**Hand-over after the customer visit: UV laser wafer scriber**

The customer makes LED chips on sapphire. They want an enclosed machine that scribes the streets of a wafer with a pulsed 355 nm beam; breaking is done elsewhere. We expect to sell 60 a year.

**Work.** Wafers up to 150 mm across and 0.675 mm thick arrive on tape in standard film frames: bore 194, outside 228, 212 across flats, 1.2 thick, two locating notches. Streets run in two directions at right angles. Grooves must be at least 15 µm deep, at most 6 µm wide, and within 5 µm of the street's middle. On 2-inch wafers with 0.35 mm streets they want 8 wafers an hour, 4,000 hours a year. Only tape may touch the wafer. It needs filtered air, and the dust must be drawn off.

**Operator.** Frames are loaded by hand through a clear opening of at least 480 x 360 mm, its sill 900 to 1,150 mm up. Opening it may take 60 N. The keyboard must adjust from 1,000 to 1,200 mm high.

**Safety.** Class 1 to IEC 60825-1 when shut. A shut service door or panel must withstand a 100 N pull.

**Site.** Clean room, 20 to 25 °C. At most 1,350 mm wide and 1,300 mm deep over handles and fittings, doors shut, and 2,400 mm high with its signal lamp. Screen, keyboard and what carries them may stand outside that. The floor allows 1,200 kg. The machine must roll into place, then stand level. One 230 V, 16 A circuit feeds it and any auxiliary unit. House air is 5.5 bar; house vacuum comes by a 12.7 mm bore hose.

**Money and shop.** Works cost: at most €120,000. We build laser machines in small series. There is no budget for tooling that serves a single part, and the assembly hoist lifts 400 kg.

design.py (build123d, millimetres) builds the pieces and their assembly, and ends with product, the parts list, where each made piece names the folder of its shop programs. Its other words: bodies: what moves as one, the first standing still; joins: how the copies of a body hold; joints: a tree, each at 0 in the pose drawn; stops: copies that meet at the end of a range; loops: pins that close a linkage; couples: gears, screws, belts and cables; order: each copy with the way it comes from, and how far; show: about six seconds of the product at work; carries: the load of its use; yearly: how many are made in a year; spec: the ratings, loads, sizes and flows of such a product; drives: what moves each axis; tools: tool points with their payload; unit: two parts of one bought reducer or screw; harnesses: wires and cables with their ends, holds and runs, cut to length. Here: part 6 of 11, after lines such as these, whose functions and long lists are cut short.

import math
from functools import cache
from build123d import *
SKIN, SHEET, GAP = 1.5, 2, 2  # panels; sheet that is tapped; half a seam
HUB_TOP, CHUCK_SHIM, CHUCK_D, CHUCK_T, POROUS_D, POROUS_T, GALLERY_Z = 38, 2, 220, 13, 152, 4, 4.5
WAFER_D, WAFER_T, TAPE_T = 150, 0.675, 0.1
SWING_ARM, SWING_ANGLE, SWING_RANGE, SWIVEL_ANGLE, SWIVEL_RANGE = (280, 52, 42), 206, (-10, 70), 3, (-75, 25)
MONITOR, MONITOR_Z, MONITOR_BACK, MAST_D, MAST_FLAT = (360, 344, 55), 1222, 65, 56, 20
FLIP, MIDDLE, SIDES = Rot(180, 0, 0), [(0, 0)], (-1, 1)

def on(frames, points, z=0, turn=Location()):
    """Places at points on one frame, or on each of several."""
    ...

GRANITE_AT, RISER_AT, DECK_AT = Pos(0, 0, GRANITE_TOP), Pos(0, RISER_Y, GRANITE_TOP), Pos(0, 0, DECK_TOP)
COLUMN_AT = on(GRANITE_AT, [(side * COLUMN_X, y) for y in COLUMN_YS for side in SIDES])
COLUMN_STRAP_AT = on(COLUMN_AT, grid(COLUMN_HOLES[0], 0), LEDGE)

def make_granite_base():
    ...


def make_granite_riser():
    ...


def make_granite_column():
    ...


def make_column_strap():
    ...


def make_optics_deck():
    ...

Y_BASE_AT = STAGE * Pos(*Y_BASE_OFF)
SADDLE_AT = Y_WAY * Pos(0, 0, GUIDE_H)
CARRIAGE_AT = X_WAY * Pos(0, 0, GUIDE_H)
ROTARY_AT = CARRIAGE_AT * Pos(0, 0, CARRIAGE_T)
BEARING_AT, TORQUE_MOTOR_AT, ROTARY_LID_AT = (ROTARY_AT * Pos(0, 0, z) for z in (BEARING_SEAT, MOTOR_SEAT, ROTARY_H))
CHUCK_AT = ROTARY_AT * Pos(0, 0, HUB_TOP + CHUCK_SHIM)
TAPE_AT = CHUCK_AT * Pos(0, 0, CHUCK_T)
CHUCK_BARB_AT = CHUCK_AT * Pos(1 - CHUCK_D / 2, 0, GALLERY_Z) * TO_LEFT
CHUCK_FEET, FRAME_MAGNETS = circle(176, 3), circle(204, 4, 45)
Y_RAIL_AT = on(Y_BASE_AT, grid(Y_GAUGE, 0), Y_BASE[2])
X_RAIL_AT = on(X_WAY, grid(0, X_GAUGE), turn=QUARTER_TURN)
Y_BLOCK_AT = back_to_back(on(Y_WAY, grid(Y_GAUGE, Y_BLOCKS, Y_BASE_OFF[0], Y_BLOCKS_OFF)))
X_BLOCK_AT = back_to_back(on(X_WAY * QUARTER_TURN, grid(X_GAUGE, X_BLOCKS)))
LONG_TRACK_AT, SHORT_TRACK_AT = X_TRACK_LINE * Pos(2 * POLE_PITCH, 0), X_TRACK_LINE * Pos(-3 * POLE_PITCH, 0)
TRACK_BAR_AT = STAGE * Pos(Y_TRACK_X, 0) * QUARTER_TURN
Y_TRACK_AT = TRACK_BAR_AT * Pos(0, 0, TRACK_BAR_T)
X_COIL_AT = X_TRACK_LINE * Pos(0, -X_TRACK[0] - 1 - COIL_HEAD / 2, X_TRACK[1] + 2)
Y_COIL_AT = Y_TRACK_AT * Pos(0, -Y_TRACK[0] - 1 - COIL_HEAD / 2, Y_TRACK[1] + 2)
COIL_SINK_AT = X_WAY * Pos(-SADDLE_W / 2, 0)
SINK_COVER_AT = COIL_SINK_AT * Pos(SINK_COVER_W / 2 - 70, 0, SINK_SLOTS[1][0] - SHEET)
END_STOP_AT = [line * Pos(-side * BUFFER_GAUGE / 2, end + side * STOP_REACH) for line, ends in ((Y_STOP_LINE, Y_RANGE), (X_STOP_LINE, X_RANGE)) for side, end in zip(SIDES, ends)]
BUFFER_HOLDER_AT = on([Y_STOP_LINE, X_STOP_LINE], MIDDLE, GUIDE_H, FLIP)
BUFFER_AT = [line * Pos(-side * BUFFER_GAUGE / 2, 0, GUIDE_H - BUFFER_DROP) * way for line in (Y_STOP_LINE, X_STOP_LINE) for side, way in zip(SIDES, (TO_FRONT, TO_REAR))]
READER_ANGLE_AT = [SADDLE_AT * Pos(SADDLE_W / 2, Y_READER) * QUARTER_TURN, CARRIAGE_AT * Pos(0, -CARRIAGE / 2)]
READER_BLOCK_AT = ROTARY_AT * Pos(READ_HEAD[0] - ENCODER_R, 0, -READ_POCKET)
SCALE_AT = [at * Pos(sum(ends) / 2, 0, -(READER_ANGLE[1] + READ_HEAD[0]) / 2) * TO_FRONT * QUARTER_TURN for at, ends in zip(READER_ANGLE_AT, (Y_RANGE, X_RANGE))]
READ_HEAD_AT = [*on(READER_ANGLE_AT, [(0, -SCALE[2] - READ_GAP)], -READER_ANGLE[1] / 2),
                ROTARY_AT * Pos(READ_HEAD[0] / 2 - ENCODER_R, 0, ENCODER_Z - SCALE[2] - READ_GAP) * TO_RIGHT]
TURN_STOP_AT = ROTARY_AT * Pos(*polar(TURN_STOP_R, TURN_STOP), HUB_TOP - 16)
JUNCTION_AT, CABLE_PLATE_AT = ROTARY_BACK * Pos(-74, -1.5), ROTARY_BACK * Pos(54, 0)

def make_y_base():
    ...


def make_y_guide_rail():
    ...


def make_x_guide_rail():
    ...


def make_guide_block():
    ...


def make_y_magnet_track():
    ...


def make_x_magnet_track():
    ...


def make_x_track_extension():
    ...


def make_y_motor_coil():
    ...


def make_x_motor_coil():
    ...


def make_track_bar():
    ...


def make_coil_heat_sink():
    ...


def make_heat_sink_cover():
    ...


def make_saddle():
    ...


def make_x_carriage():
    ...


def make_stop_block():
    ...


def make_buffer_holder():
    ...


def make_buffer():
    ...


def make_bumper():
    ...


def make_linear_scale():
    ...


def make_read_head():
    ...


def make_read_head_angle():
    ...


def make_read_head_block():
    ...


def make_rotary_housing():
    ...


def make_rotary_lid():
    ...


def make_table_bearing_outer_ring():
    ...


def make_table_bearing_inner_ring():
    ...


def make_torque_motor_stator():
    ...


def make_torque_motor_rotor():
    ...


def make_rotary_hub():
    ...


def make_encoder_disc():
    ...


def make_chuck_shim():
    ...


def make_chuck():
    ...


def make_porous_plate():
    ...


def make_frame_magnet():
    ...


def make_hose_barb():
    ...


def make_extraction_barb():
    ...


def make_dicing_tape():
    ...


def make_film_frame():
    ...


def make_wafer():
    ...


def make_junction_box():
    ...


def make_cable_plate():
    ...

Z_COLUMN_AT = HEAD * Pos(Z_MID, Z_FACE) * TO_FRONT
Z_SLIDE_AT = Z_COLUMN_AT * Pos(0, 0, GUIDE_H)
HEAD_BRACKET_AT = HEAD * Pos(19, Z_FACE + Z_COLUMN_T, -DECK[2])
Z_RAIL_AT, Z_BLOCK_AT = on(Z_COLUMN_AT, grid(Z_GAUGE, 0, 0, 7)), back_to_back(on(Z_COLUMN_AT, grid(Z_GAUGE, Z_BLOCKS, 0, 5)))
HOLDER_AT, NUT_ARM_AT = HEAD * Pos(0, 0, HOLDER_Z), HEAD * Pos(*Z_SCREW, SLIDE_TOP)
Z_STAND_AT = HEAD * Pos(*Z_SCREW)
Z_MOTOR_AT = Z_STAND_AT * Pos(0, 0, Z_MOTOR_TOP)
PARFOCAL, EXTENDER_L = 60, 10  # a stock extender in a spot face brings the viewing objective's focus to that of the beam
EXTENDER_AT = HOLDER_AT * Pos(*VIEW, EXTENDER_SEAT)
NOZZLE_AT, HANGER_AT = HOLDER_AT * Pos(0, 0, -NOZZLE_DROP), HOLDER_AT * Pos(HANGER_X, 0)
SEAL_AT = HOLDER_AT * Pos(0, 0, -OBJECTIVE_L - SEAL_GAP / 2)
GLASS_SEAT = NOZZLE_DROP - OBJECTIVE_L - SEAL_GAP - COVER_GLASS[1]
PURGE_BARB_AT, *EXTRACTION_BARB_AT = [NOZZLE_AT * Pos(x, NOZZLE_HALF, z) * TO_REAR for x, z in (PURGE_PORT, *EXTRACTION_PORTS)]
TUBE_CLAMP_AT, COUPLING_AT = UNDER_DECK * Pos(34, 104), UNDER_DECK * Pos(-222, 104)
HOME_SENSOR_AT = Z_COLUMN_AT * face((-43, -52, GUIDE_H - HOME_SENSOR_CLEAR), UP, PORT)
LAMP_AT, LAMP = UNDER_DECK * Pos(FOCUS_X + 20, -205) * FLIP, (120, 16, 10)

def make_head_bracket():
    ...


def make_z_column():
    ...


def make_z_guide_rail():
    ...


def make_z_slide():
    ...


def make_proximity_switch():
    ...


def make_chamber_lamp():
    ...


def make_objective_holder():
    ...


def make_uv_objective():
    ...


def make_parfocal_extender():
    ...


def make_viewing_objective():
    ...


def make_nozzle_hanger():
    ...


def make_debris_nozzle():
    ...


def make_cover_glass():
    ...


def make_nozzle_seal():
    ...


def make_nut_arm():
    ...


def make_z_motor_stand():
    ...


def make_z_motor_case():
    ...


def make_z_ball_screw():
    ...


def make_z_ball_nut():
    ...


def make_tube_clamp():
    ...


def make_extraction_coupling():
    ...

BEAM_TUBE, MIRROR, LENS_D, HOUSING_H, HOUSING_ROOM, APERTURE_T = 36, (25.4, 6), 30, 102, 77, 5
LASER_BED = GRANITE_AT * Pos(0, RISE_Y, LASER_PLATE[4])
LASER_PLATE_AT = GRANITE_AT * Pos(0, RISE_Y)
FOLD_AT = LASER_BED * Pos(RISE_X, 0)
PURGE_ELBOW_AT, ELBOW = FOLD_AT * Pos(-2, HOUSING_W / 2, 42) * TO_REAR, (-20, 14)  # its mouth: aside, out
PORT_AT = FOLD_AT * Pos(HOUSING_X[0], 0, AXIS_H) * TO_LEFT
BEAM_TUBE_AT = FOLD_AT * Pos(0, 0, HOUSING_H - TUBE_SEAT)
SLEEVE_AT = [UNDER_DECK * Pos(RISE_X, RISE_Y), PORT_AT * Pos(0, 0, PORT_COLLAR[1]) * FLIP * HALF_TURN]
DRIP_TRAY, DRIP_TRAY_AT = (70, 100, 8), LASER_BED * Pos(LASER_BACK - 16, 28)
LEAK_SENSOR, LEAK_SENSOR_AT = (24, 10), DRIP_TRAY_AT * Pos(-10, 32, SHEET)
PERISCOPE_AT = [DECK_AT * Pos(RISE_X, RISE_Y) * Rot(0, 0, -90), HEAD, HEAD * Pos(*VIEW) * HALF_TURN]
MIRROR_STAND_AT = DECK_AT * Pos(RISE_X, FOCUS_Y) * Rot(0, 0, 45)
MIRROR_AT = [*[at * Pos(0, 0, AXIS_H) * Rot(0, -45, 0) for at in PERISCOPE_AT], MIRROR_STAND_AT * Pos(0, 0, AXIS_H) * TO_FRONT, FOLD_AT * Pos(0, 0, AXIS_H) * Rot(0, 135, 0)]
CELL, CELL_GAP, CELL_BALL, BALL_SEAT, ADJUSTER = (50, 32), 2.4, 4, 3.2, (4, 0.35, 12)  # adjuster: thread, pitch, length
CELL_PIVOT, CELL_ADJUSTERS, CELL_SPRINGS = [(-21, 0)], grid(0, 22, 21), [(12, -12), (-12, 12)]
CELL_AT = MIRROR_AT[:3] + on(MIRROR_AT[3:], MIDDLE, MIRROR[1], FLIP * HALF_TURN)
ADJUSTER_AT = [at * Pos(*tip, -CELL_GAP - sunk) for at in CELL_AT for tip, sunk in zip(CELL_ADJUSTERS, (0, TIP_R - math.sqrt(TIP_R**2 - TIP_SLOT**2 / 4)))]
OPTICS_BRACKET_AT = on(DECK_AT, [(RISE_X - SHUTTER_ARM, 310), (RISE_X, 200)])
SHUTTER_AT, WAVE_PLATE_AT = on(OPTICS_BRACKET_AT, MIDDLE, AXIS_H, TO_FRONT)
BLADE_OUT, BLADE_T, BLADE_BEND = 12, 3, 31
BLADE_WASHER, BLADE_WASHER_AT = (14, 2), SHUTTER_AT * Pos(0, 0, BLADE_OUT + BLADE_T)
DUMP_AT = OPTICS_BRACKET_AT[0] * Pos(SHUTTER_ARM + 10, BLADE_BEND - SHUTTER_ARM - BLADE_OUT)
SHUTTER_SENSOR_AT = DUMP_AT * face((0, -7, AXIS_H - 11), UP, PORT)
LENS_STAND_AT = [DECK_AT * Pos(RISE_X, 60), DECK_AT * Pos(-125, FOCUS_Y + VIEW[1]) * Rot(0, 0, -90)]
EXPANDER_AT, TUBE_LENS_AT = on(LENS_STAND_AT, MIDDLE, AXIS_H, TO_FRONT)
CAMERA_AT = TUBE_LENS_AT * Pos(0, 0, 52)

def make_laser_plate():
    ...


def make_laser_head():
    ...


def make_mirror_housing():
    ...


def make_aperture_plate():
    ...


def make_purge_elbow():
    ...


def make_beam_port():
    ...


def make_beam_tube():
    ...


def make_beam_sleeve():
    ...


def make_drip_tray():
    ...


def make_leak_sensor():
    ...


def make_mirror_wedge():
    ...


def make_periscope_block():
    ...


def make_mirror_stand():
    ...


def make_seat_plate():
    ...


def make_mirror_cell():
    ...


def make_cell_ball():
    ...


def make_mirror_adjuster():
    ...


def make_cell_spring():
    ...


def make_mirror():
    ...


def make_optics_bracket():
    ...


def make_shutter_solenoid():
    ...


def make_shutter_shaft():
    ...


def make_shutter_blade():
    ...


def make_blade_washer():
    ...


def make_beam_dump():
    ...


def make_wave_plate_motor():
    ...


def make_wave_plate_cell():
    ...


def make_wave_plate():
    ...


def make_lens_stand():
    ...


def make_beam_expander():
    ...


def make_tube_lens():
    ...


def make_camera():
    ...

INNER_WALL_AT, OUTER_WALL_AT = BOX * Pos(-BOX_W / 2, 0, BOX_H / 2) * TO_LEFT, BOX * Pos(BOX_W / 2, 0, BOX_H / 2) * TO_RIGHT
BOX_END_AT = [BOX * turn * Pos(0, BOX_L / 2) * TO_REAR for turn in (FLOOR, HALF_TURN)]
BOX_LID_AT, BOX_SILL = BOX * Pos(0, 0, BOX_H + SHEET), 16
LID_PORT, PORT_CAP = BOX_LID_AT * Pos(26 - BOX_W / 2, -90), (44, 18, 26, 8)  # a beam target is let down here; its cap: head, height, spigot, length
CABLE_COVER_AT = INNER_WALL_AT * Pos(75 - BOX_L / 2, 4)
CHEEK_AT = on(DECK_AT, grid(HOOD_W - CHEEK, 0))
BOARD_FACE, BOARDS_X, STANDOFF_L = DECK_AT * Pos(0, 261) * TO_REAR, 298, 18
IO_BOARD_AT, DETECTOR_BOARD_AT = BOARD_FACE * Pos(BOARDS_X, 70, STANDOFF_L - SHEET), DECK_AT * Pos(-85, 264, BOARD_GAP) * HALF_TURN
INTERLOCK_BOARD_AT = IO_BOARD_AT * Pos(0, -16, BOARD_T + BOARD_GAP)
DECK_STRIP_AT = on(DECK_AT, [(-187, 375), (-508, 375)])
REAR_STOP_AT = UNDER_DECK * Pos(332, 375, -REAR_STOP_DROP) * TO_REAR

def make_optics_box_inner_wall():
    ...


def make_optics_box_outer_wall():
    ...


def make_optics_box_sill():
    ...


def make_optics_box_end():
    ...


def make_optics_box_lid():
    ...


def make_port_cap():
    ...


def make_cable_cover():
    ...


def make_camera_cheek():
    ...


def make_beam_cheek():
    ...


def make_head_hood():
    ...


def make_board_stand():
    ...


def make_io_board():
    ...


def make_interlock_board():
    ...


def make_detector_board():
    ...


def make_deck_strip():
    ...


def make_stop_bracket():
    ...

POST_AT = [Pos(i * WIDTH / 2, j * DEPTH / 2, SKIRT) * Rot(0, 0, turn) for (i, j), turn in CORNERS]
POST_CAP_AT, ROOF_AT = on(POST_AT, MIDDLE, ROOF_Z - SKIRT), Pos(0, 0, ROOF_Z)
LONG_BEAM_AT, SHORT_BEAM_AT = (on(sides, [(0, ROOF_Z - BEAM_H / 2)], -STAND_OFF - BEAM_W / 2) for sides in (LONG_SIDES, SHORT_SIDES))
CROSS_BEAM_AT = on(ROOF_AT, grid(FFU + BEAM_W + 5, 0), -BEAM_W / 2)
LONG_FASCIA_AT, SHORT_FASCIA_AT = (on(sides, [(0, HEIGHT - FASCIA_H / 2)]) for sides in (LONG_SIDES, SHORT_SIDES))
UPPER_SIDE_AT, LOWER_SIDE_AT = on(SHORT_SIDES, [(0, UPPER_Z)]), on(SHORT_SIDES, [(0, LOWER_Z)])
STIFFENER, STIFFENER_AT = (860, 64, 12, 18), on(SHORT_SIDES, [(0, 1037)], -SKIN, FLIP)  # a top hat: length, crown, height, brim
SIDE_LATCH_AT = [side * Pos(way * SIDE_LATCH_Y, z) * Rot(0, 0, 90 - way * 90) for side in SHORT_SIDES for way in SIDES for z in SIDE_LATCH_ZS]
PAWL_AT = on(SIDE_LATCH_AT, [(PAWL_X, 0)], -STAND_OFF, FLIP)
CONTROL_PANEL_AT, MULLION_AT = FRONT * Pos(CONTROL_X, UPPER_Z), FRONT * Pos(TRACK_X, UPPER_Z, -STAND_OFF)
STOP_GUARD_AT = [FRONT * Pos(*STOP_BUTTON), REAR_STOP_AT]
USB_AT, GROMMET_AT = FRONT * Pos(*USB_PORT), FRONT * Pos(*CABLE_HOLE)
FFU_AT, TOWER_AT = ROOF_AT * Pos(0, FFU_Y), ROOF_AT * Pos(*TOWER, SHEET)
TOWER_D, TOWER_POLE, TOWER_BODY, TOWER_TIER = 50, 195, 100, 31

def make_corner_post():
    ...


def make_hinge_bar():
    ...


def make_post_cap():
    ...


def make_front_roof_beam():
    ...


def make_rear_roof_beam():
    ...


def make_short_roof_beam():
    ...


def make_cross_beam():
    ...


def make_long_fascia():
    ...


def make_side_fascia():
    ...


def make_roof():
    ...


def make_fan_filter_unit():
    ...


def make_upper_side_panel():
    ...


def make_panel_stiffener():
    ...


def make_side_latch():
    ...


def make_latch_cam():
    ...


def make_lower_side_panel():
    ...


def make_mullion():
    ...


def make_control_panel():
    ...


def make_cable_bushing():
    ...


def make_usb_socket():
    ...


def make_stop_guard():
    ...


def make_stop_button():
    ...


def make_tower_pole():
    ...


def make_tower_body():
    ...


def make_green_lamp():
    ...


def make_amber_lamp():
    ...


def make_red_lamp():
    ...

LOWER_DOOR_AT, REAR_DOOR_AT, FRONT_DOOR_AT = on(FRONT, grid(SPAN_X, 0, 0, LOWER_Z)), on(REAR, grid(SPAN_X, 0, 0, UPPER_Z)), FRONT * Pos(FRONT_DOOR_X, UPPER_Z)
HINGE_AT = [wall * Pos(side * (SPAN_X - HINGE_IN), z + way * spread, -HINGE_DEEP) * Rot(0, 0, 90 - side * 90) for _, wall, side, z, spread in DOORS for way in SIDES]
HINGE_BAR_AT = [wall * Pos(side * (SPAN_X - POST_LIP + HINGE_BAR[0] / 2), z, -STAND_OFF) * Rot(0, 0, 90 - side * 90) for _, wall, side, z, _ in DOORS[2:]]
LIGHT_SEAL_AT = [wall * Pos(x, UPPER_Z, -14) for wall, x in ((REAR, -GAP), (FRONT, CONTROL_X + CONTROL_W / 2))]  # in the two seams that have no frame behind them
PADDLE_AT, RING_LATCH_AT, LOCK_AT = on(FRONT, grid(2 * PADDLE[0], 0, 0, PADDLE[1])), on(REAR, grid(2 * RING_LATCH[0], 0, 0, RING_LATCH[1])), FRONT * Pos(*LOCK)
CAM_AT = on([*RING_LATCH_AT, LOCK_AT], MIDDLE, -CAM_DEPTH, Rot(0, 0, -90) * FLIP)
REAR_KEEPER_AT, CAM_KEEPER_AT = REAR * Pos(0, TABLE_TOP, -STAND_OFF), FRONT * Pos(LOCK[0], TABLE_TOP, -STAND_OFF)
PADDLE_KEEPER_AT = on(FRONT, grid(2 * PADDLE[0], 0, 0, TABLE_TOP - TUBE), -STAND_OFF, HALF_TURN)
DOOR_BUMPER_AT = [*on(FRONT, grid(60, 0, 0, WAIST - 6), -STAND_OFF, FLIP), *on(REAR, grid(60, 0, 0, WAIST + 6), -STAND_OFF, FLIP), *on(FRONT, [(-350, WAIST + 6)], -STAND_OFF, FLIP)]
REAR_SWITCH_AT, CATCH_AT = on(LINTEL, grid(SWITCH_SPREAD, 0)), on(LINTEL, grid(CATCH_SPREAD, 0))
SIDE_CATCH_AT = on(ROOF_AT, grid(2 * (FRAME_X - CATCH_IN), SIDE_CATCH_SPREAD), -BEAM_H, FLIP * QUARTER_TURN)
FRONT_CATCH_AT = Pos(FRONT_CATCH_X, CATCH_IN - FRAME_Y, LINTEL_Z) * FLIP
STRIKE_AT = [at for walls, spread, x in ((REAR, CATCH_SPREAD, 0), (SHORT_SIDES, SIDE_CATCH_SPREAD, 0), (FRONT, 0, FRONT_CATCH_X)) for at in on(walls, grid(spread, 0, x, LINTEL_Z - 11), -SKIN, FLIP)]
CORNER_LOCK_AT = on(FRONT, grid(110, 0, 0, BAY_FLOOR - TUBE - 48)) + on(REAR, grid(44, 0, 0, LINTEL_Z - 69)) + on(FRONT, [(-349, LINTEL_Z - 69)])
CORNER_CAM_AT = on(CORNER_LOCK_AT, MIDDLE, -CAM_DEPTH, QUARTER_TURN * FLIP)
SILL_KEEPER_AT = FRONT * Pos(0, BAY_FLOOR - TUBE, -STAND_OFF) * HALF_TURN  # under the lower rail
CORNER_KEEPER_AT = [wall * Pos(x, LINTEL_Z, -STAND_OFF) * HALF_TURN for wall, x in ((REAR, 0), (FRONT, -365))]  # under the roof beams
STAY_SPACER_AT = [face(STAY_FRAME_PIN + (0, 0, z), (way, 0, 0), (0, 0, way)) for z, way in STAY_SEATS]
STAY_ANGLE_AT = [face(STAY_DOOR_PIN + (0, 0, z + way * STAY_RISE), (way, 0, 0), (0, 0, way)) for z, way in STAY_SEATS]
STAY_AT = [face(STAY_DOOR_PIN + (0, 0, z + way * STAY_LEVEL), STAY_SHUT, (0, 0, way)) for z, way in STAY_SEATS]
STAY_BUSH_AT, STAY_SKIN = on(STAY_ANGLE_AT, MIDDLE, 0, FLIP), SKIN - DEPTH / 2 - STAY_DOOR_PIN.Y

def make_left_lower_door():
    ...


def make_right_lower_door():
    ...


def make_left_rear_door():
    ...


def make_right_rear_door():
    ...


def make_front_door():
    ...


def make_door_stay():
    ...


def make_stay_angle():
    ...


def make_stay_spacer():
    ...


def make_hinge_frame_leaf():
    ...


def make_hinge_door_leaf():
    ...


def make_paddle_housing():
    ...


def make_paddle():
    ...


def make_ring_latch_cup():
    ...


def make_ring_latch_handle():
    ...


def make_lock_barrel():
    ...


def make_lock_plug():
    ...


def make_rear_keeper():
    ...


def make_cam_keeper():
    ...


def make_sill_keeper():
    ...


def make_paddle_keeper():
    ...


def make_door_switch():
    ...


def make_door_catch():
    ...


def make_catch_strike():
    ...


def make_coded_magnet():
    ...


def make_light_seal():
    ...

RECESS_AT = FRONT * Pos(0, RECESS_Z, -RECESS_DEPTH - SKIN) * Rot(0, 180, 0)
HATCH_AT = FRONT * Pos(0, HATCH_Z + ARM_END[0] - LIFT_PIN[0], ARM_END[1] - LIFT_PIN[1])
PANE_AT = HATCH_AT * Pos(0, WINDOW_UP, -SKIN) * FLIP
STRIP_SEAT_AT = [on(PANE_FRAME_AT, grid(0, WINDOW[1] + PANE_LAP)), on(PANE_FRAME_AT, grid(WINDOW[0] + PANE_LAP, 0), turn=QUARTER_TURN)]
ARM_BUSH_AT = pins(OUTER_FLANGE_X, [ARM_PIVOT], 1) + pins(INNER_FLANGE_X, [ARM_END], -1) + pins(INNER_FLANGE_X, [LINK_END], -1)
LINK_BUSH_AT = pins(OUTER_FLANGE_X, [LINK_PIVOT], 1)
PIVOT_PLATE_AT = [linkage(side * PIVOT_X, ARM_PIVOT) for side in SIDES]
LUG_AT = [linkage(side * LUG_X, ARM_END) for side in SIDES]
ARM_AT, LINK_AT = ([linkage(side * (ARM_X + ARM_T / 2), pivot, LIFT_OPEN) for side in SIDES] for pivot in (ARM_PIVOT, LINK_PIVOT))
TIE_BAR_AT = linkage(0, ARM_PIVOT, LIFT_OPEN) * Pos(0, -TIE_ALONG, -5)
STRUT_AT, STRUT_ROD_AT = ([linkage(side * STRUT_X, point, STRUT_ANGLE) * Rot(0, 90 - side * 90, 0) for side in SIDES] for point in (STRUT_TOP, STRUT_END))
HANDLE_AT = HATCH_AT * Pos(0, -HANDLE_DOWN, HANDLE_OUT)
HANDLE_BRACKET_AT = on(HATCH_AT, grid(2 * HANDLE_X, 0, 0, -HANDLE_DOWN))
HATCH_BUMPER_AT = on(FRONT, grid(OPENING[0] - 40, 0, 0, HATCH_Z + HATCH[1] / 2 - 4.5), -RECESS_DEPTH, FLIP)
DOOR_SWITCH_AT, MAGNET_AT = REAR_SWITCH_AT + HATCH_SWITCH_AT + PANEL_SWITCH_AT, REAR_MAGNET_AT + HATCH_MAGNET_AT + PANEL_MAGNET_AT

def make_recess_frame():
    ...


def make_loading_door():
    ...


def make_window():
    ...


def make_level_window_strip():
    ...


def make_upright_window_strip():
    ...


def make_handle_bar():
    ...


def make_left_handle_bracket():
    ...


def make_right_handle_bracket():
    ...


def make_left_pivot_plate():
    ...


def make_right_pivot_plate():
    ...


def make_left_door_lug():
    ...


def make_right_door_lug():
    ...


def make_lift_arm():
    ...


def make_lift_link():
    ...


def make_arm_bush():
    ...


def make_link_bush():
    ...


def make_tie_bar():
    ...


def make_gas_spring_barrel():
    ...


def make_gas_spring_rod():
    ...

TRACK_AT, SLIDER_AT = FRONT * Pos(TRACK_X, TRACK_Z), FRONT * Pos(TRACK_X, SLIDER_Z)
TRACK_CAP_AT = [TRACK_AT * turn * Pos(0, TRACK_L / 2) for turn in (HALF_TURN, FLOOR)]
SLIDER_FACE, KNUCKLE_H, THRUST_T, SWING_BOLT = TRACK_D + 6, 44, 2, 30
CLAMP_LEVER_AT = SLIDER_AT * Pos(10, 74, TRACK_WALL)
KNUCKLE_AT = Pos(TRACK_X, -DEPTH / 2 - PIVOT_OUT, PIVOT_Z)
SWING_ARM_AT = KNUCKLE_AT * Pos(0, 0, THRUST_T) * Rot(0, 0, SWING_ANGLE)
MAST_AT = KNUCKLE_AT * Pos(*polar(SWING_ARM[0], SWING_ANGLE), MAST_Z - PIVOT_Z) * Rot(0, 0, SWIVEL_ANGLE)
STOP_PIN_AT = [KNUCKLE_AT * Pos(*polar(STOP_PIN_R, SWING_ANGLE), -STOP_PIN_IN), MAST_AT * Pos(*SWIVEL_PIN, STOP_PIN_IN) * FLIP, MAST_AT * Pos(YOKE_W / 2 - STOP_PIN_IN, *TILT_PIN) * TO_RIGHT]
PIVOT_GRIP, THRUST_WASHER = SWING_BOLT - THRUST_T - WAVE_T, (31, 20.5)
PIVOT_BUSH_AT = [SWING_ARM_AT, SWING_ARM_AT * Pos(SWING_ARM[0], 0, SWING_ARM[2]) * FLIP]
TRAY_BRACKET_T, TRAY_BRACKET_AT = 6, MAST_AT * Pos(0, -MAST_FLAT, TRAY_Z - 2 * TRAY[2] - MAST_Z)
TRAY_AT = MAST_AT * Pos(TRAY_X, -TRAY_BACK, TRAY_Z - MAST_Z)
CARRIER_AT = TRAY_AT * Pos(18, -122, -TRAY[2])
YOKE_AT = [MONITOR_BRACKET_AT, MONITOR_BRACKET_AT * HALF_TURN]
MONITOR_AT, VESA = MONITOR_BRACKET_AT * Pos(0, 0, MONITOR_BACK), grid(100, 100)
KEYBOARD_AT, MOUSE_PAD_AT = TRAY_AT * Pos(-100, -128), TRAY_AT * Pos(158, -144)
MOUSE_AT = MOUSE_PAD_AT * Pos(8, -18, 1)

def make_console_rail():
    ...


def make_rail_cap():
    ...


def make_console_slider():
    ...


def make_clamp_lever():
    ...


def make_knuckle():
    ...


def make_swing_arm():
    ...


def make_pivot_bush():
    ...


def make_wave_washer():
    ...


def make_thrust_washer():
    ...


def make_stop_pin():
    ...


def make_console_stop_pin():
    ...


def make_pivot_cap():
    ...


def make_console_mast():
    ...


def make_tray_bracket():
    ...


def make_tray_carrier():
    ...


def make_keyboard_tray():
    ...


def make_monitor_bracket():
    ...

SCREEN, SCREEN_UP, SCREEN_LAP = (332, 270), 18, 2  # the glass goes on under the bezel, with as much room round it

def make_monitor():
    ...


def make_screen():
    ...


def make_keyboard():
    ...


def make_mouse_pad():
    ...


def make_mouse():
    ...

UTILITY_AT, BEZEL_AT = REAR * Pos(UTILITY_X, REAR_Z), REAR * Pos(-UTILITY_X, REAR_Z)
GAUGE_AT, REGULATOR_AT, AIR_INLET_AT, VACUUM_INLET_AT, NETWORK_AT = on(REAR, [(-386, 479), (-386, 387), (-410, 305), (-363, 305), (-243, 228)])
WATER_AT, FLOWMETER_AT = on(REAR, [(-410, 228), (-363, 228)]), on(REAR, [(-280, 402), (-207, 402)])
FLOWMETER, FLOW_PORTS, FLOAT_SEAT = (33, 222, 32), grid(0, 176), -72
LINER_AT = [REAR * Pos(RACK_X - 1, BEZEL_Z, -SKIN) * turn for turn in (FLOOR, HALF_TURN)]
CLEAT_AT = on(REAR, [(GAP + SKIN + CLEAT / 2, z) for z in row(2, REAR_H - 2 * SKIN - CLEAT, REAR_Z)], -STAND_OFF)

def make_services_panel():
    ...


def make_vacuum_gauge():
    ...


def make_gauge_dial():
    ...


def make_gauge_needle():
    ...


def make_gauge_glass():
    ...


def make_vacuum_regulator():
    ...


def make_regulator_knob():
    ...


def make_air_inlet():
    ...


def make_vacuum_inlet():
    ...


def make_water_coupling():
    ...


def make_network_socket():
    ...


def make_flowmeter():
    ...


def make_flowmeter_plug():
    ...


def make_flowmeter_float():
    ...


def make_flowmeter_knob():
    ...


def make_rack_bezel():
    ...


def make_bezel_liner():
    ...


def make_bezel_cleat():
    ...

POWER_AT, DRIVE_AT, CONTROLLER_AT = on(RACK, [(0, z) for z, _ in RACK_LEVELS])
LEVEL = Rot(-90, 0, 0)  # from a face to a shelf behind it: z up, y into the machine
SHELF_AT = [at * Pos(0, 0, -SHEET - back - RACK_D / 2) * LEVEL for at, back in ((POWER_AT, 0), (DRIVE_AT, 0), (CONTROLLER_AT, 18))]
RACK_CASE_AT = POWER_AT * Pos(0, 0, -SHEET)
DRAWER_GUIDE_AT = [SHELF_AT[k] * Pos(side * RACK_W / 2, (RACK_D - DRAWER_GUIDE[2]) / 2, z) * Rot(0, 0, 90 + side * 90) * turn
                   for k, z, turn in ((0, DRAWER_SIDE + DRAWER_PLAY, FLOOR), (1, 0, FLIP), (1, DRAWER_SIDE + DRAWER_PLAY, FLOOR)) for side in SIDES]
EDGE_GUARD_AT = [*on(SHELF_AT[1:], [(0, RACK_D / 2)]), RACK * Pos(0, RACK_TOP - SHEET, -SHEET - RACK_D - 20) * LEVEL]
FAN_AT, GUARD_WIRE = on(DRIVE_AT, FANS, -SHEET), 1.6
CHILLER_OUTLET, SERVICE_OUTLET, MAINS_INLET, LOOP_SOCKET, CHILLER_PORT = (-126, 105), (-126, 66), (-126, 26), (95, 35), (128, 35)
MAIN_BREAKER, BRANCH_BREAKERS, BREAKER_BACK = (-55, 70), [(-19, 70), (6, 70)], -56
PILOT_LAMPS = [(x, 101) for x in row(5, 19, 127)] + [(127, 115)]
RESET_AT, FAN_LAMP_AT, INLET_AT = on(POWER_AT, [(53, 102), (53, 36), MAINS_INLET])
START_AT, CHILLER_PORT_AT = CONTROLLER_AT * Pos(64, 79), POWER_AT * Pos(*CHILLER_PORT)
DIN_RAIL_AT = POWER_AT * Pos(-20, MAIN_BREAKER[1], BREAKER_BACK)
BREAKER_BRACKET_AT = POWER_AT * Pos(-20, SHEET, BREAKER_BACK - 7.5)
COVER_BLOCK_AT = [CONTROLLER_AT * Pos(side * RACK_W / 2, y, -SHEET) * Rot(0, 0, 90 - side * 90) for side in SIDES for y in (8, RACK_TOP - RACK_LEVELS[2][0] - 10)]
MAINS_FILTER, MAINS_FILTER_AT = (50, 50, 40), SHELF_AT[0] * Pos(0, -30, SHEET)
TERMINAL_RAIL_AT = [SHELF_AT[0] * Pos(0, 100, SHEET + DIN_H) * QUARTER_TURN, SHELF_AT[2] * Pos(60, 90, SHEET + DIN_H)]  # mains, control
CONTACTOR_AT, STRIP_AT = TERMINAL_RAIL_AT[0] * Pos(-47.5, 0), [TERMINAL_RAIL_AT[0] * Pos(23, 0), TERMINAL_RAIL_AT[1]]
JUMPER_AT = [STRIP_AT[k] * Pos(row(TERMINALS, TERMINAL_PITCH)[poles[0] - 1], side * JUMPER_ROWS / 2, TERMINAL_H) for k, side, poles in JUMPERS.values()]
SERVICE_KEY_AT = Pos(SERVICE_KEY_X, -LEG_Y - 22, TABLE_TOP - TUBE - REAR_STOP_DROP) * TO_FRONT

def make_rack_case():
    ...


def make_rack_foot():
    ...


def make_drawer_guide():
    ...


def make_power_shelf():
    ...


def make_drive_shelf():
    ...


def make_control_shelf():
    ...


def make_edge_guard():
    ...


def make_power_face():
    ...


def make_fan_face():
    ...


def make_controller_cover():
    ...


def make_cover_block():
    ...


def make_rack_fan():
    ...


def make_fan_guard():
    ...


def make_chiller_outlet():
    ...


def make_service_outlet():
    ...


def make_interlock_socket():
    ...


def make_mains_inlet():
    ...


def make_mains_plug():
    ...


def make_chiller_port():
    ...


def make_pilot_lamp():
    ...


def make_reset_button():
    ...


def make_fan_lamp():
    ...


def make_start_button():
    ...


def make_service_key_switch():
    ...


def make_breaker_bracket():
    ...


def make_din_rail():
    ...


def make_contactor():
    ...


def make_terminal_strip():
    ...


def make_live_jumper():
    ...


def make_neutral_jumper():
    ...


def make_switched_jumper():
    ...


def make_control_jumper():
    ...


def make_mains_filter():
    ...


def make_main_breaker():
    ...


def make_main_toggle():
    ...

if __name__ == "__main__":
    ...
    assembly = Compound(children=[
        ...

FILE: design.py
        GRANITE_AT * make_granite_base(),  # Granite base-1
        RISER_AT * make_granite_riser(),  # Granite riser-1
        *[at * make_granite_column() for at in COLUMN_AT],  # Granite column
        *[at * make_column_strap() for at in COLUMN_STRAP_AT],  # Column strap
        DECK_AT * make_optics_deck(),  # Optics deck-1
        Y_BASE_AT * make_y_base(),  # Y base-1
        *[at * make_y_guide_rail() for at in Y_RAIL_AT],  # Y guide rail
        *[at * make_x_guide_rail() for at in X_RAIL_AT],  # X guide rail
        *[at * make_guide_block() for at in Y_BLOCK_AT + X_BLOCK_AT + Z_BLOCK_AT],  # Guide block
        Y_TRACK_AT * make_y_magnet_track(),  # Y magnet track-1
        LONG_TRACK_AT * make_x_magnet_track(),  # X magnet track-1
        SHORT_TRACK_AT * make_x_track_extension(),  # X track extension-1
        Y_COIL_AT * make_y_motor_coil(),  # Y motor coil-1
        X_COIL_AT * make_x_motor_coil(),  # X motor coil-1
        TRACK_BAR_AT * make_track_bar(),  # Track bar-1
        COIL_SINK_AT * make_coil_heat_sink(),  # Coil heat sink-1
        SINK_COVER_AT * make_heat_sink_cover(),  # Heat sink cover-1
        SADDLE_AT * make_saddle(),  # Saddle-1
        CARRIAGE_AT * make_x_carriage(),  # X carriage-1
        *[at * make_stop_block() for at in END_STOP_AT],  # Stop block
        *[at * make_buffer_holder() for at in BUFFER_HOLDER_AT],  # Buffer holder
        *[at * make_buffer() for at in BUFFER_AT],  # Buffer
        *[at * make_bumper() for at in DOOR_BUMPER_AT + HATCH_BUMPER_AT],  # Bumper
        *[at * make_linear_scale() for at in SCALE_AT],  # Linear scale
        *[at * make_read_head() for at in READ_HEAD_AT],  # Read head
        *[at * make_read_head_angle() for at in READER_ANGLE_AT],  # Read head angle
        READER_BLOCK_AT * make_read_head_block(),  # Read head block-1
        ROTARY_AT * make_rotary_housing(),  # Rotary housing-1
        ROTARY_LID_AT * make_rotary_lid(),  # Rotary lid-1
        BEARING_AT * make_table_bearing_outer_ring(),  # Table bearing outer ring-1
        BEARING_AT * make_table_bearing_inner_ring(),  # Table bearing inner ring-1
        TORQUE_MOTOR_AT * make_torque_motor_stator(),  # Torque motor stator-1
        TORQUE_MOTOR_AT * make_torque_motor_rotor(),  # Torque motor rotor-1
        ROTARY_AT * make_rotary_hub(),  # Rotary hub-1
        ROTARY_AT * make_encoder_disc(),  # Encoder disc-1
        *[at * make_chuck_shim() for at in on(ROTARY_AT, CHUCK_FEET, HUB_TOP)],  # Chuck shim
        CHUCK_AT * make_chuck(),  # Chuck-1
        TAPE_AT * Pos(0, 0, -POROUS_T) * make_porous_plate(),  # Porous plate-1
        *[at * make_frame_magnet() for at in on(TAPE_AT, FRAME_MAGNETS, -3)],  # Frame magnet
        *[at * make_hose_barb() for at in (CHUCK_BARB_AT, PURGE_BARB_AT)],  # Hose barb
        *[at * make_extraction_barb() for at in EXTRACTION_BARB_AT],  # Extraction barb
        TAPE_AT * make_dicing_tape(),  # Dicing tape-1
        TAPE_AT * Pos(0, 0, TAPE_T) * make_film_frame(),  # Film frame-1
        TAPE_AT * Pos(0, 0, TAPE_T) * make_wafer(),  # Wafer-1
        JUNCTION_AT * make_junction_box(),  # Junction box-1
        CABLE_PLATE_AT * make_cable_plate(),  # Cable plate-1
        HEAD_BRACKET_AT * make_head_bracket(),  # Head bracket-1
        Z_COLUMN_AT * make_z_column(),  # Z column-1
        *[at * make_z_guide_rail() for at in Z_RAIL_AT],  # Z guide rail
        Z_SLIDE_AT * make_z_slide(),  # Z slide-1
        HOLDER_AT * make_objective_holder(),  # Objective holder-1
        HOLDER_AT * make_uv_objective(),  # UV objective-1
        EXTENDER_AT * make_parfocal_extender(),  # Parfocal extender-1
        EXTENDER_AT * Pos(0, 0, -EXTENDER_L) * make_viewing_objective(),  # Viewing objective-1
        HANGER_AT * make_nozzle_hanger(),  # Nozzle hanger-1
        NOZZLE_AT * make_debris_nozzle(),  # Debris nozzle-1
        NOZZLE_AT * Pos(0, 0, GLASS_SEAT) * make_cover_glass(),  # Cover glass-1
        SEAL_AT * make_nozzle_seal(),  # Nozzle seal-1
        *[at * make_proximity_switch() for at in (HOME_SENSOR_AT, SHUTTER_SENSOR_AT)],  # Proximity switch
        LAMP_AT * make_chamber_lamp(),  # Chamber lamp-1
        NUT_ARM_AT * make_nut_arm(),  # Nut arm-1
        Z_STAND_AT * make_z_motor_stand(),  # Z motor stand-1
        Z_MOTOR_AT * make_z_motor_case(),  # Z motor case-1
        Z_MOTOR_AT * make_z_ball_screw(),  # Z ball screw-1
        NUT_ARM_AT * make_z_ball_nut(),  # Z ball nut-1
        TUBE_CLAMP_AT * make_tube_clamp(),  # Tube clamp-1
        COUPLING_AT * make_extraction_coupling(),  # Extraction coupling-1
        LASER_PLATE_AT * make_laser_plate(),  # Laser plate-1
        LASER_BED * make_laser_head(),  # Laser head-1
        FOLD_AT * make_mirror_housing(),  # Mirror housing-1
        FOLD_AT * Pos(0, 0, HOUSING_ROOM) * make_aperture_plate(),  # Aperture plate-1
        PURGE_ELBOW_AT * make_purge_elbow(),  # Purge elbow-1
        PORT_AT * make_beam_port(),  # Beam port-1
        BEAM_TUBE_AT * make_beam_tube(),  # Beam tube-1
        *[at * make_beam_sleeve() for at in SLEEVE_AT],  # Beam sleeve
        DRIP_TRAY_AT * make_drip_tray(),  # Drip tray-1
        LEAK_SENSOR_AT * make_leak_sensor(),  # Leak sensor-1
        FOLD_AT * make_mirror_wedge(),  # Mirror wedge-1
        *[at * make_periscope_block() for at in PERISCOPE_AT],  # Periscope block
        MIRROR_STAND_AT * make_mirror_stand(),  # Mirror stand-1
        *[at * make_mirror() for at in MIRROR_AT],  # Mirror
        *[at * make_seat_plate() for at in on(CELL_AT, MIDDLE, -CELL_GAP)],  # Seat plate
        *[at * make_mirror_cell() for at in CELL_AT],  # Mirror cell
        *[at * make_cell_ball() for at in on(CELL_AT, CELL_PIVOT, -CELL_GAP / 2)],  # Cell ball
        *[at * make_mirror_adjuster() for at in ADJUSTER_AT],  # Mirror adjuster
        *[at * make_cell_spring() for at in on(CELL_AT, CELL_SPRINGS, MIRROR[1])],  # Cell spring
        *[at * make_optics_bracket() for at in OPTICS_BRACKET_AT],  # Optics bracket
        SHUTTER_AT * make_shutter_solenoid(),  # Shutter solenoid-1
        SHUTTER_AT * make_shutter_shaft(),  # Shutter shaft-1
        SHUTTER_AT * Pos(0, 0, BLADE_OUT) * make_shutter_blade(),  # Shutter blade-1
        BLADE_WASHER_AT * make_blade_washer(),  # Blade washer-1
        DUMP_AT * make_beam_dump(),  # Beam dump-1
        WAVE_PLATE_AT * make_wave_plate_motor(),  # Wave plate motor-1
        WAVE_PLATE_AT * make_wave_plate_cell(),  # Wave plate cell-1
        WAVE_PLATE_AT * Pos(0, 0, 13) * make_wave_plate(),  # Wave plate-1
        *[at * make_lens_stand() for at in LENS_STAND_AT],  # Lens stand
        EXPANDER_AT * make_beam_expander(),  # Beam expander-1
        TUBE_LENS_AT * make_tube_lens(),  # Tube lens-1
        CAMERA_AT * make_camera(),  # Camera-1
        INNER_WALL_AT * make_optics_box_inner_wall(),  # Optics box inner wall-1
        OUTER_WALL_AT * make_optics_box_outer_wall(),  # Optics box outer wall-1
        *[at * make_optics_box_sill() for at in BOX_END_AT],  # Optics box sill
        *[at * make_optics_box_end() for at in BOX_END_AT],  # Optics box end
        BOX_LID_AT * make_optics_box_lid(),  # Optics box lid-1
        LID_PORT * make_port_cap(),  # Port cap-1
        CABLE_COVER_AT * make_cable_cover(),  # Cable cover-1
        CHEEK_AT[0] * make_camera_cheek(),  # Camera cheek-1
        CHEEK_AT[1] * make_beam_cheek(),  # Beam cheek-1
        DECK_AT * make_head_hood(),  # Head hood-1
        BOARD_FACE * make_board_stand(),  # Board stand-1
        IO_BOARD_AT * make_io_board(),  # IO board-1
        INTERLOCK_BOARD_AT * make_interlock_board(),  # Interlock board-1
        DETECTOR_BOARD_AT * make_detector_board(),  # Detector board-1
        *[at * make_deck_strip() for at in DECK_STRIP_AT],  # Deck strip
        *[at * make_stop_bracket() for at in (REAR_STOP_AT, SERVICE_KEY_AT)],  # Stop bracket
        SERVICE_KEY_AT * make_service_key_switch(),  # Service key switch-1
        *[at * make_corner_post() for at in POST_AT],  # Corner post
        *[at * make_hinge_bar() for at in HINGE_BAR_AT],  # Hinge bar
        *[at * make_post_cap() for at in POST_CAP_AT],  # Post cap
        LONG_BEAM_AT[0] * make_front_roof_beam(),  # Front roof beam-1
        LONG_BEAM_AT[1] * make_rear_roof_beam(),  # Rear roof beam-1
        *[at * make_short_roof_beam() for at in SHORT_BEAM_AT],  # Short roof beam
        *[at * make_cross_beam() for at in CROSS_BEAM_AT],  # Cross beam
        *[at * make_long_fascia() for at in LONG_FASCIA_AT],  # Long fascia
        *[at * make_side_fascia() for at in SHORT_FASCIA_AT],  # Side fascia
        ROOF_AT * make_roof(),  # Roof-1
        FFU_AT * make_fan_filter_unit(),  # Fan filter unit-1
        *[at * make_upper_side_panel() for at in UPPER_SIDE_AT],  # Upper side panel
        *[at * make_panel_stiffener() for at in STIFFENER_AT],  # Panel stiffener
        *[at * make_side_latch() for at in SIDE_LATCH_AT],  # Side latch
        *[at * make_latch_cam() for at in PAWL_AT + CAM_AT + CORNER_CAM_AT],  # Latch cam
        *[at * make_lower_side_panel() for at in LOWER_SIDE_AT],  # Lower side panel
        MULLION_AT * make_mullion(),  # Mullion-1
        CONTROL_PANEL_AT * make_control_panel(),  # Control panel-1
        GROMMET_AT * make_cable_bushing(),  # Cable bushing-1
        USB_AT * Pos(0, 0, -SKIN) * make_usb_socket(),  # USB socket-1
        *[at * make_stop_guard() for at in STOP_GUARD_AT],  # Stop guard
        *[at * make_stop_button() for at in on(STOP_GUARD_AT, MIDDLE, 2)],  # Stop button
        TOWER_AT * make_tower_pole(),  # Tower pole-1
        TOWER_AT * Pos(0, 0, TOWER_POLE) * make_tower_body(),  # Tower body-1
        TOWER_AT * Pos(0, 0, TOWER_POLE + TOWER_BODY) * make_green_lamp(),  # Green lamp-1
        TOWER_AT * Pos(0, 0, TOWER_POLE + TOWER_BODY + TOWER_TIER) * make_amber_lamp(),  # Amber lamp-1
        TOWER_AT * Pos(0, 0, TOWER_POLE + TOWER_BODY + 2 * TOWER_TIER) * make_red_lamp(),  # Red lamp-1
        LOWER_DOOR_AT[0] * make_left_lower_door(),  # Left lower door-1
        LOWER_DOOR_AT[1] * make_right_lower_door(),  # Right lower door-1
        REAR_DOOR_AT[0] * make_left_rear_door(),  # Left rear door-1
        REAR_DOOR_AT[1] * make_right_rear_door(),  # Right rear door-1
        FRONT_DOOR_AT * make_front_door(),  # Front door-1
        *[at * make_door_stay() for at in STAY_AT],  # Door stay
        *[at * make_stay_angle() for at in STAY_ANGLE_AT],  # Stay angle
        *[at * make_stay_spacer() for at in STAY_SPACER_AT],  # Stay spacer
        *[at * make_hinge_frame_leaf() for at in HINGE_AT],  # Hinge frame leaf
        *[at * make_hinge_door_leaf() for at in HINGE_AT],  # Hinge door leaf
        *[at * make_paddle_housing() for at in PADDLE_AT],  # Paddle housing
        *[at * make_paddle() for at in PADDLE_AT],  # Paddle
        *[at * make_ring_latch_cup() for at in RING_LATCH_AT],  # Ring latch cup
        *[at * make_ring_latch_handle() for at in RING_LATCH_AT],  # Ring latch handle
        *[at * make_lock_barrel() for at in [LOCK_AT, *CORNER_LOCK_AT]],  # Lock barrel
        *[at * make_lock_plug() for at in [LOCK_AT, *CORNER_LOCK_AT]],  # Lock plug
        REAR_KEEPER_AT * make_rear_keeper(),  # Rear keeper-1
        *[at * make_cam_keeper() for at in [CAM_KEEPER_AT, *CORNER_KEEPER_AT]],  # Cam keeper
        SILL_KEEPER_AT * make_sill_keeper(),  # Sill keeper-1
        *[at * make_paddle_keeper() for at in PADDLE_KEEPER_AT],  # Paddle keeper

        *[at * make_door_switch() for at in DOOR_SWITCH_AT],  # Door switch
        *[at * make_door_catch() for at in [*CATCH_AT, *SIDE_CATCH_AT, FRONT_CATCH_AT]],  # Door catch
        *[at * make_catch_strike() for at in STRIKE_AT],  # Catch strike
        *[at * make_coded_magnet() for at in MAGNET_AT],  # Coded magnet
        *[at * make_light_seal() for at in LIGHT_SEAL_AT],  # Light seal
        RECESS_AT * make_recess_frame(),  # Recess frame-1
        HATCH_AT * make_loading_door(),  # Loading door-1
        PANE_AT * make_window(),  # Window-1
        *[at * make_level_window_strip() for at in STRIP_SEAT_AT[0]],  # Level window strip
        *[at * make_upright_window_strip() for at in STRIP_SEAT_AT[1]],  # Upright window strip
        HANDLE_AT * make_handle_bar(),  # Handle bar-1
        HANDLE_BRACKET_AT[0] * make_left_handle_bracket(),  # Left handle bracket-1
        HANDLE_BRACKET_AT[1] * make_right_handle_bracket(),  # Right handle bracket-1
        PIVOT_PLATE_AT[0] * make_left_pivot_plate(),  # Left pivot plate-1
        PIVOT_PLATE_AT[1] * make_right_pivot_plate(),  # Right pivot plate-1
        LUG_AT[0] * make_left_door_lug(),  # Left door lug-1
        LUG_AT[1] * make_right_door_lug(),  # Right door lug-1
        *[at * make_lift_arm() for at in ARM_AT],  # Lift arm
        *[at * make_lift_link() for at in LINK_AT],  # Lift link
        *[at * make_arm_bush() for at in ARM_BUSH_AT + STAY_BUSH_AT],  # Arm bush
        *[at * make_link_bush() for at in LINK_BUSH_AT],  # Link bush
        TIE_BAR_AT * make_tie_bar(),  # Tie bar-1
        *[at * make_gas_spring_barrel() for at in STRUT_AT],  # Gas spring barrel
        *[at * make_gas_spring_rod() for at in STRUT_ROD_AT],  # Gas spring rod
        TRACK_AT * make_console_rail(),  # Console rail-1
        *[at * make_rail_cap() for at in TRACK_CAP_AT],  # Rail cap
        SLIDER_AT * make_console_slider(),  # Console slider-1
        CLAMP_LEVER_AT * Rot(0, 0, 62) * make_clamp_lever(),  # Clamp lever-1
        KNUCKLE_AT * make_knuckle(),  # Knuckle-1
        SWING_ARM_AT * make_swing_arm(),  # Swing arm-1
        *[at * make_thrust_washer() for at in [KNUCKLE_AT, MAST_AT * Pos(0, 0, -THRUST_T)]],  # Thrust washer
        *[at * make_pivot_bush() for at in PIVOT_BUSH_AT],  # Pivot bush
        *[at * make_wave_washer() for at in on(PIVOT_BUSH_AT, MIDDLE, PIVOT_GRIP)],  # Wave washer
        TURN_STOP_AT * make_stop_pin(),  # Stop pin-1
        *[at * make_console_stop_pin() for at in STOP_PIN_AT],  # Console stop pin
        SWING_ARM_AT * Pos(0, 0, SWING_ARM[2]) * make_pivot_cap(),  # Pivot cap-1
        MAST_AT * make_console_mast(),  # Console mast-1
        TRAY_BRACKET_AT * make_tray_bracket(),  # Tray bracket-1
        CARRIER_AT * make_tray_carrier(),  # Tray carrier-1
        TRAY_AT * make_keyboard_tray(),  # Keyboard tray-1
        *[at * make_monitor_bracket() for at in YOKE_AT],  # Monitor bracket
        MONITOR_AT * make_monitor(),  # Monitor-1
        MONITOR_AT * Pos(0, SCREEN_UP, MONITOR[2] - 5) * make_screen(),  # Screen-1
        KEYBOARD_AT * make_keyboard(),  # Keyboard-1
        MOUSE_PAD_AT * make_mouse_pad(),  # Mouse pad-1
        MOUSE_AT * make_mouse(),  # Mouse-1
        UTILITY_AT * make_services_panel(),  # Services panel-1
        GAUGE_AT * make_vacuum_gauge(),  # Vacuum gauge-1
        GAUGE_AT * make_gauge_dial(),  # Gauge dial-1
        GAUGE_AT * Rot(0, 0, -45) * make_gauge_needle(),  # Gauge needle-1
        GAUGE_AT * Pos(0, 0, 5.5) * make_gauge_glass(),  # Gauge glass-1
        REGULATOR_AT * make_vacuum_regulator(),  # Vacuum regulator-1
        REGULATOR_AT * make_regulator_knob(),  # Regulator knob-1
        AIR_INLET_AT * make_air_inlet(),  # Air inlet-1
        VACUUM_INLET_AT * make_vacuum_inlet(),  # Vacuum inlet-1
        *[at * make_water_coupling() for at in WATER_AT],  # Water coupling
        NETWORK_AT * make_network_socket(),  # Network socket-1
        *[at * make_flowmeter() for at in FLOWMETER_AT],  # Flowmeter
        *[at * make_flowmeter_plug() for at in on(FLOWMETER_AT, [(0, FLOWMETER[1] / 2)], FLOWMETER[2] / 2, LEVEL)],  # Flowmeter plug
        *[at * make_flowmeter_float() for at in on(FLOWMETER_AT, [(0, FLOAT_SEAT)], FLOWMETER[2] / 2, LEVEL)],  # Flowmeter float
        *[at * make_flowmeter_knob() for at in on(FLOWMETER_AT, FLOW_PORTS[:1], FLOWMETER[2])],  # Flowmeter knob
        BEZEL_AT * make_rack_bezel(),  # Rack bezel-1
        *[at * make_bezel_liner() for at in LINER_AT],  # Bezel liner
        *[at * make_bezel_cleat() for at in CLEAT_AT],  # Bezel cleat
        RACK_CASE_AT * make_rack_case(),  # Rack case-1
        RACK_CASE_AT * make_rack_foot(),  # Rack foot-1
        *[at * make_drawer_guide() for at in DRAWER_GUIDE_AT],  # Drawer guide
        SHELF_AT[0] * make_power_shelf(),  # Power shelf-1
        SHELF_AT[1] * make_drive_shelf(),  # Drive shelf-1
        SHELF_AT[2] * make_control_shelf(),  # Control shelf-1
        *[at * make_edge_guard() for at in EDGE_GUARD_AT],  # Edge guard
        POWER_AT * make_power_face(),  # Power face-1
        DRIVE_AT * make_fan_face(),  # Fan face-1
        CONTROLLER_AT * make_controller_cover(),  # Controller cover-1
        *[at * make_cover_block() for at in COVER_BLOCK_AT],  # Cover block
        *[at * make_rack_fan() for at in on(FAN_AT, MIDDLE, -GUARD_WIRE)],  # Rack fan
        *[at * make_fan_guard() for at in FAN_AT],  # Fan guard
        POWER_AT * Pos(*CHILLER_OUTLET) * make_chiller_outlet(),  # Chiller outlet-1
        POWER_AT * Pos(*SERVICE_OUTLET) * make_service_outlet(),  # Service outlet-1
        POWER_AT * Pos(*LOOP_SOCKET) * make_interlock_socket(),  # Interlock socket-1
        INLET_AT * make_mains_inlet(),  # Mains inlet-1
        INLET_AT * make_mains_plug(),  # Mains plug-1
        CHILLER_PORT_AT * make_chiller_port(),  # Chiller port-1
        *[at * make_pilot_lamp() for at in on(POWER_AT, PILOT_LAMPS)],  # Pilot lamp
        RESET_AT * make_reset_button(),  # Reset button-1
        FAN_LAMP_AT * make_fan_lamp(),  # Fan lamp-1
        START_AT * make_start_button(),  # Start button-1
        BREAKER_BRACKET_AT * make_breaker_bracket(),  # Breaker bracket-1
        *[at * make_din_rail() for at in (DIN_RAIL_AT, *TERMINAL_RAIL_AT)],  # DIN rail
        *[at * make_terminal_strip() for at in STRIP_AT],  # Terminal strip
        JUMPER_AT[0] * make_live_jumper(),  # Live jumper-1
        JUMPER_AT[1] * make_neutral_jumper(),  # Neutral jumper-1
        *[at * make_switched_jumper() for at in JUMPER_AT[2:4]],  # Switched jumper
        *[at * make_control_jumper() for at in JUMPER_AT[4:]],  # Control jumper
        CONTACTOR_AT * make_contactor(),  # Contactor-1
        MAINS_FILTER_AT * make_mains_filter(),  # Mains filter-1
        POWER_AT * Pos(*MAIN_BREAKER) * make_main_breaker(),  # Main breaker-1
        POWER_AT * Pos(*MAIN_BREAKER) * make_main_toggle(),  # Main toggle-1
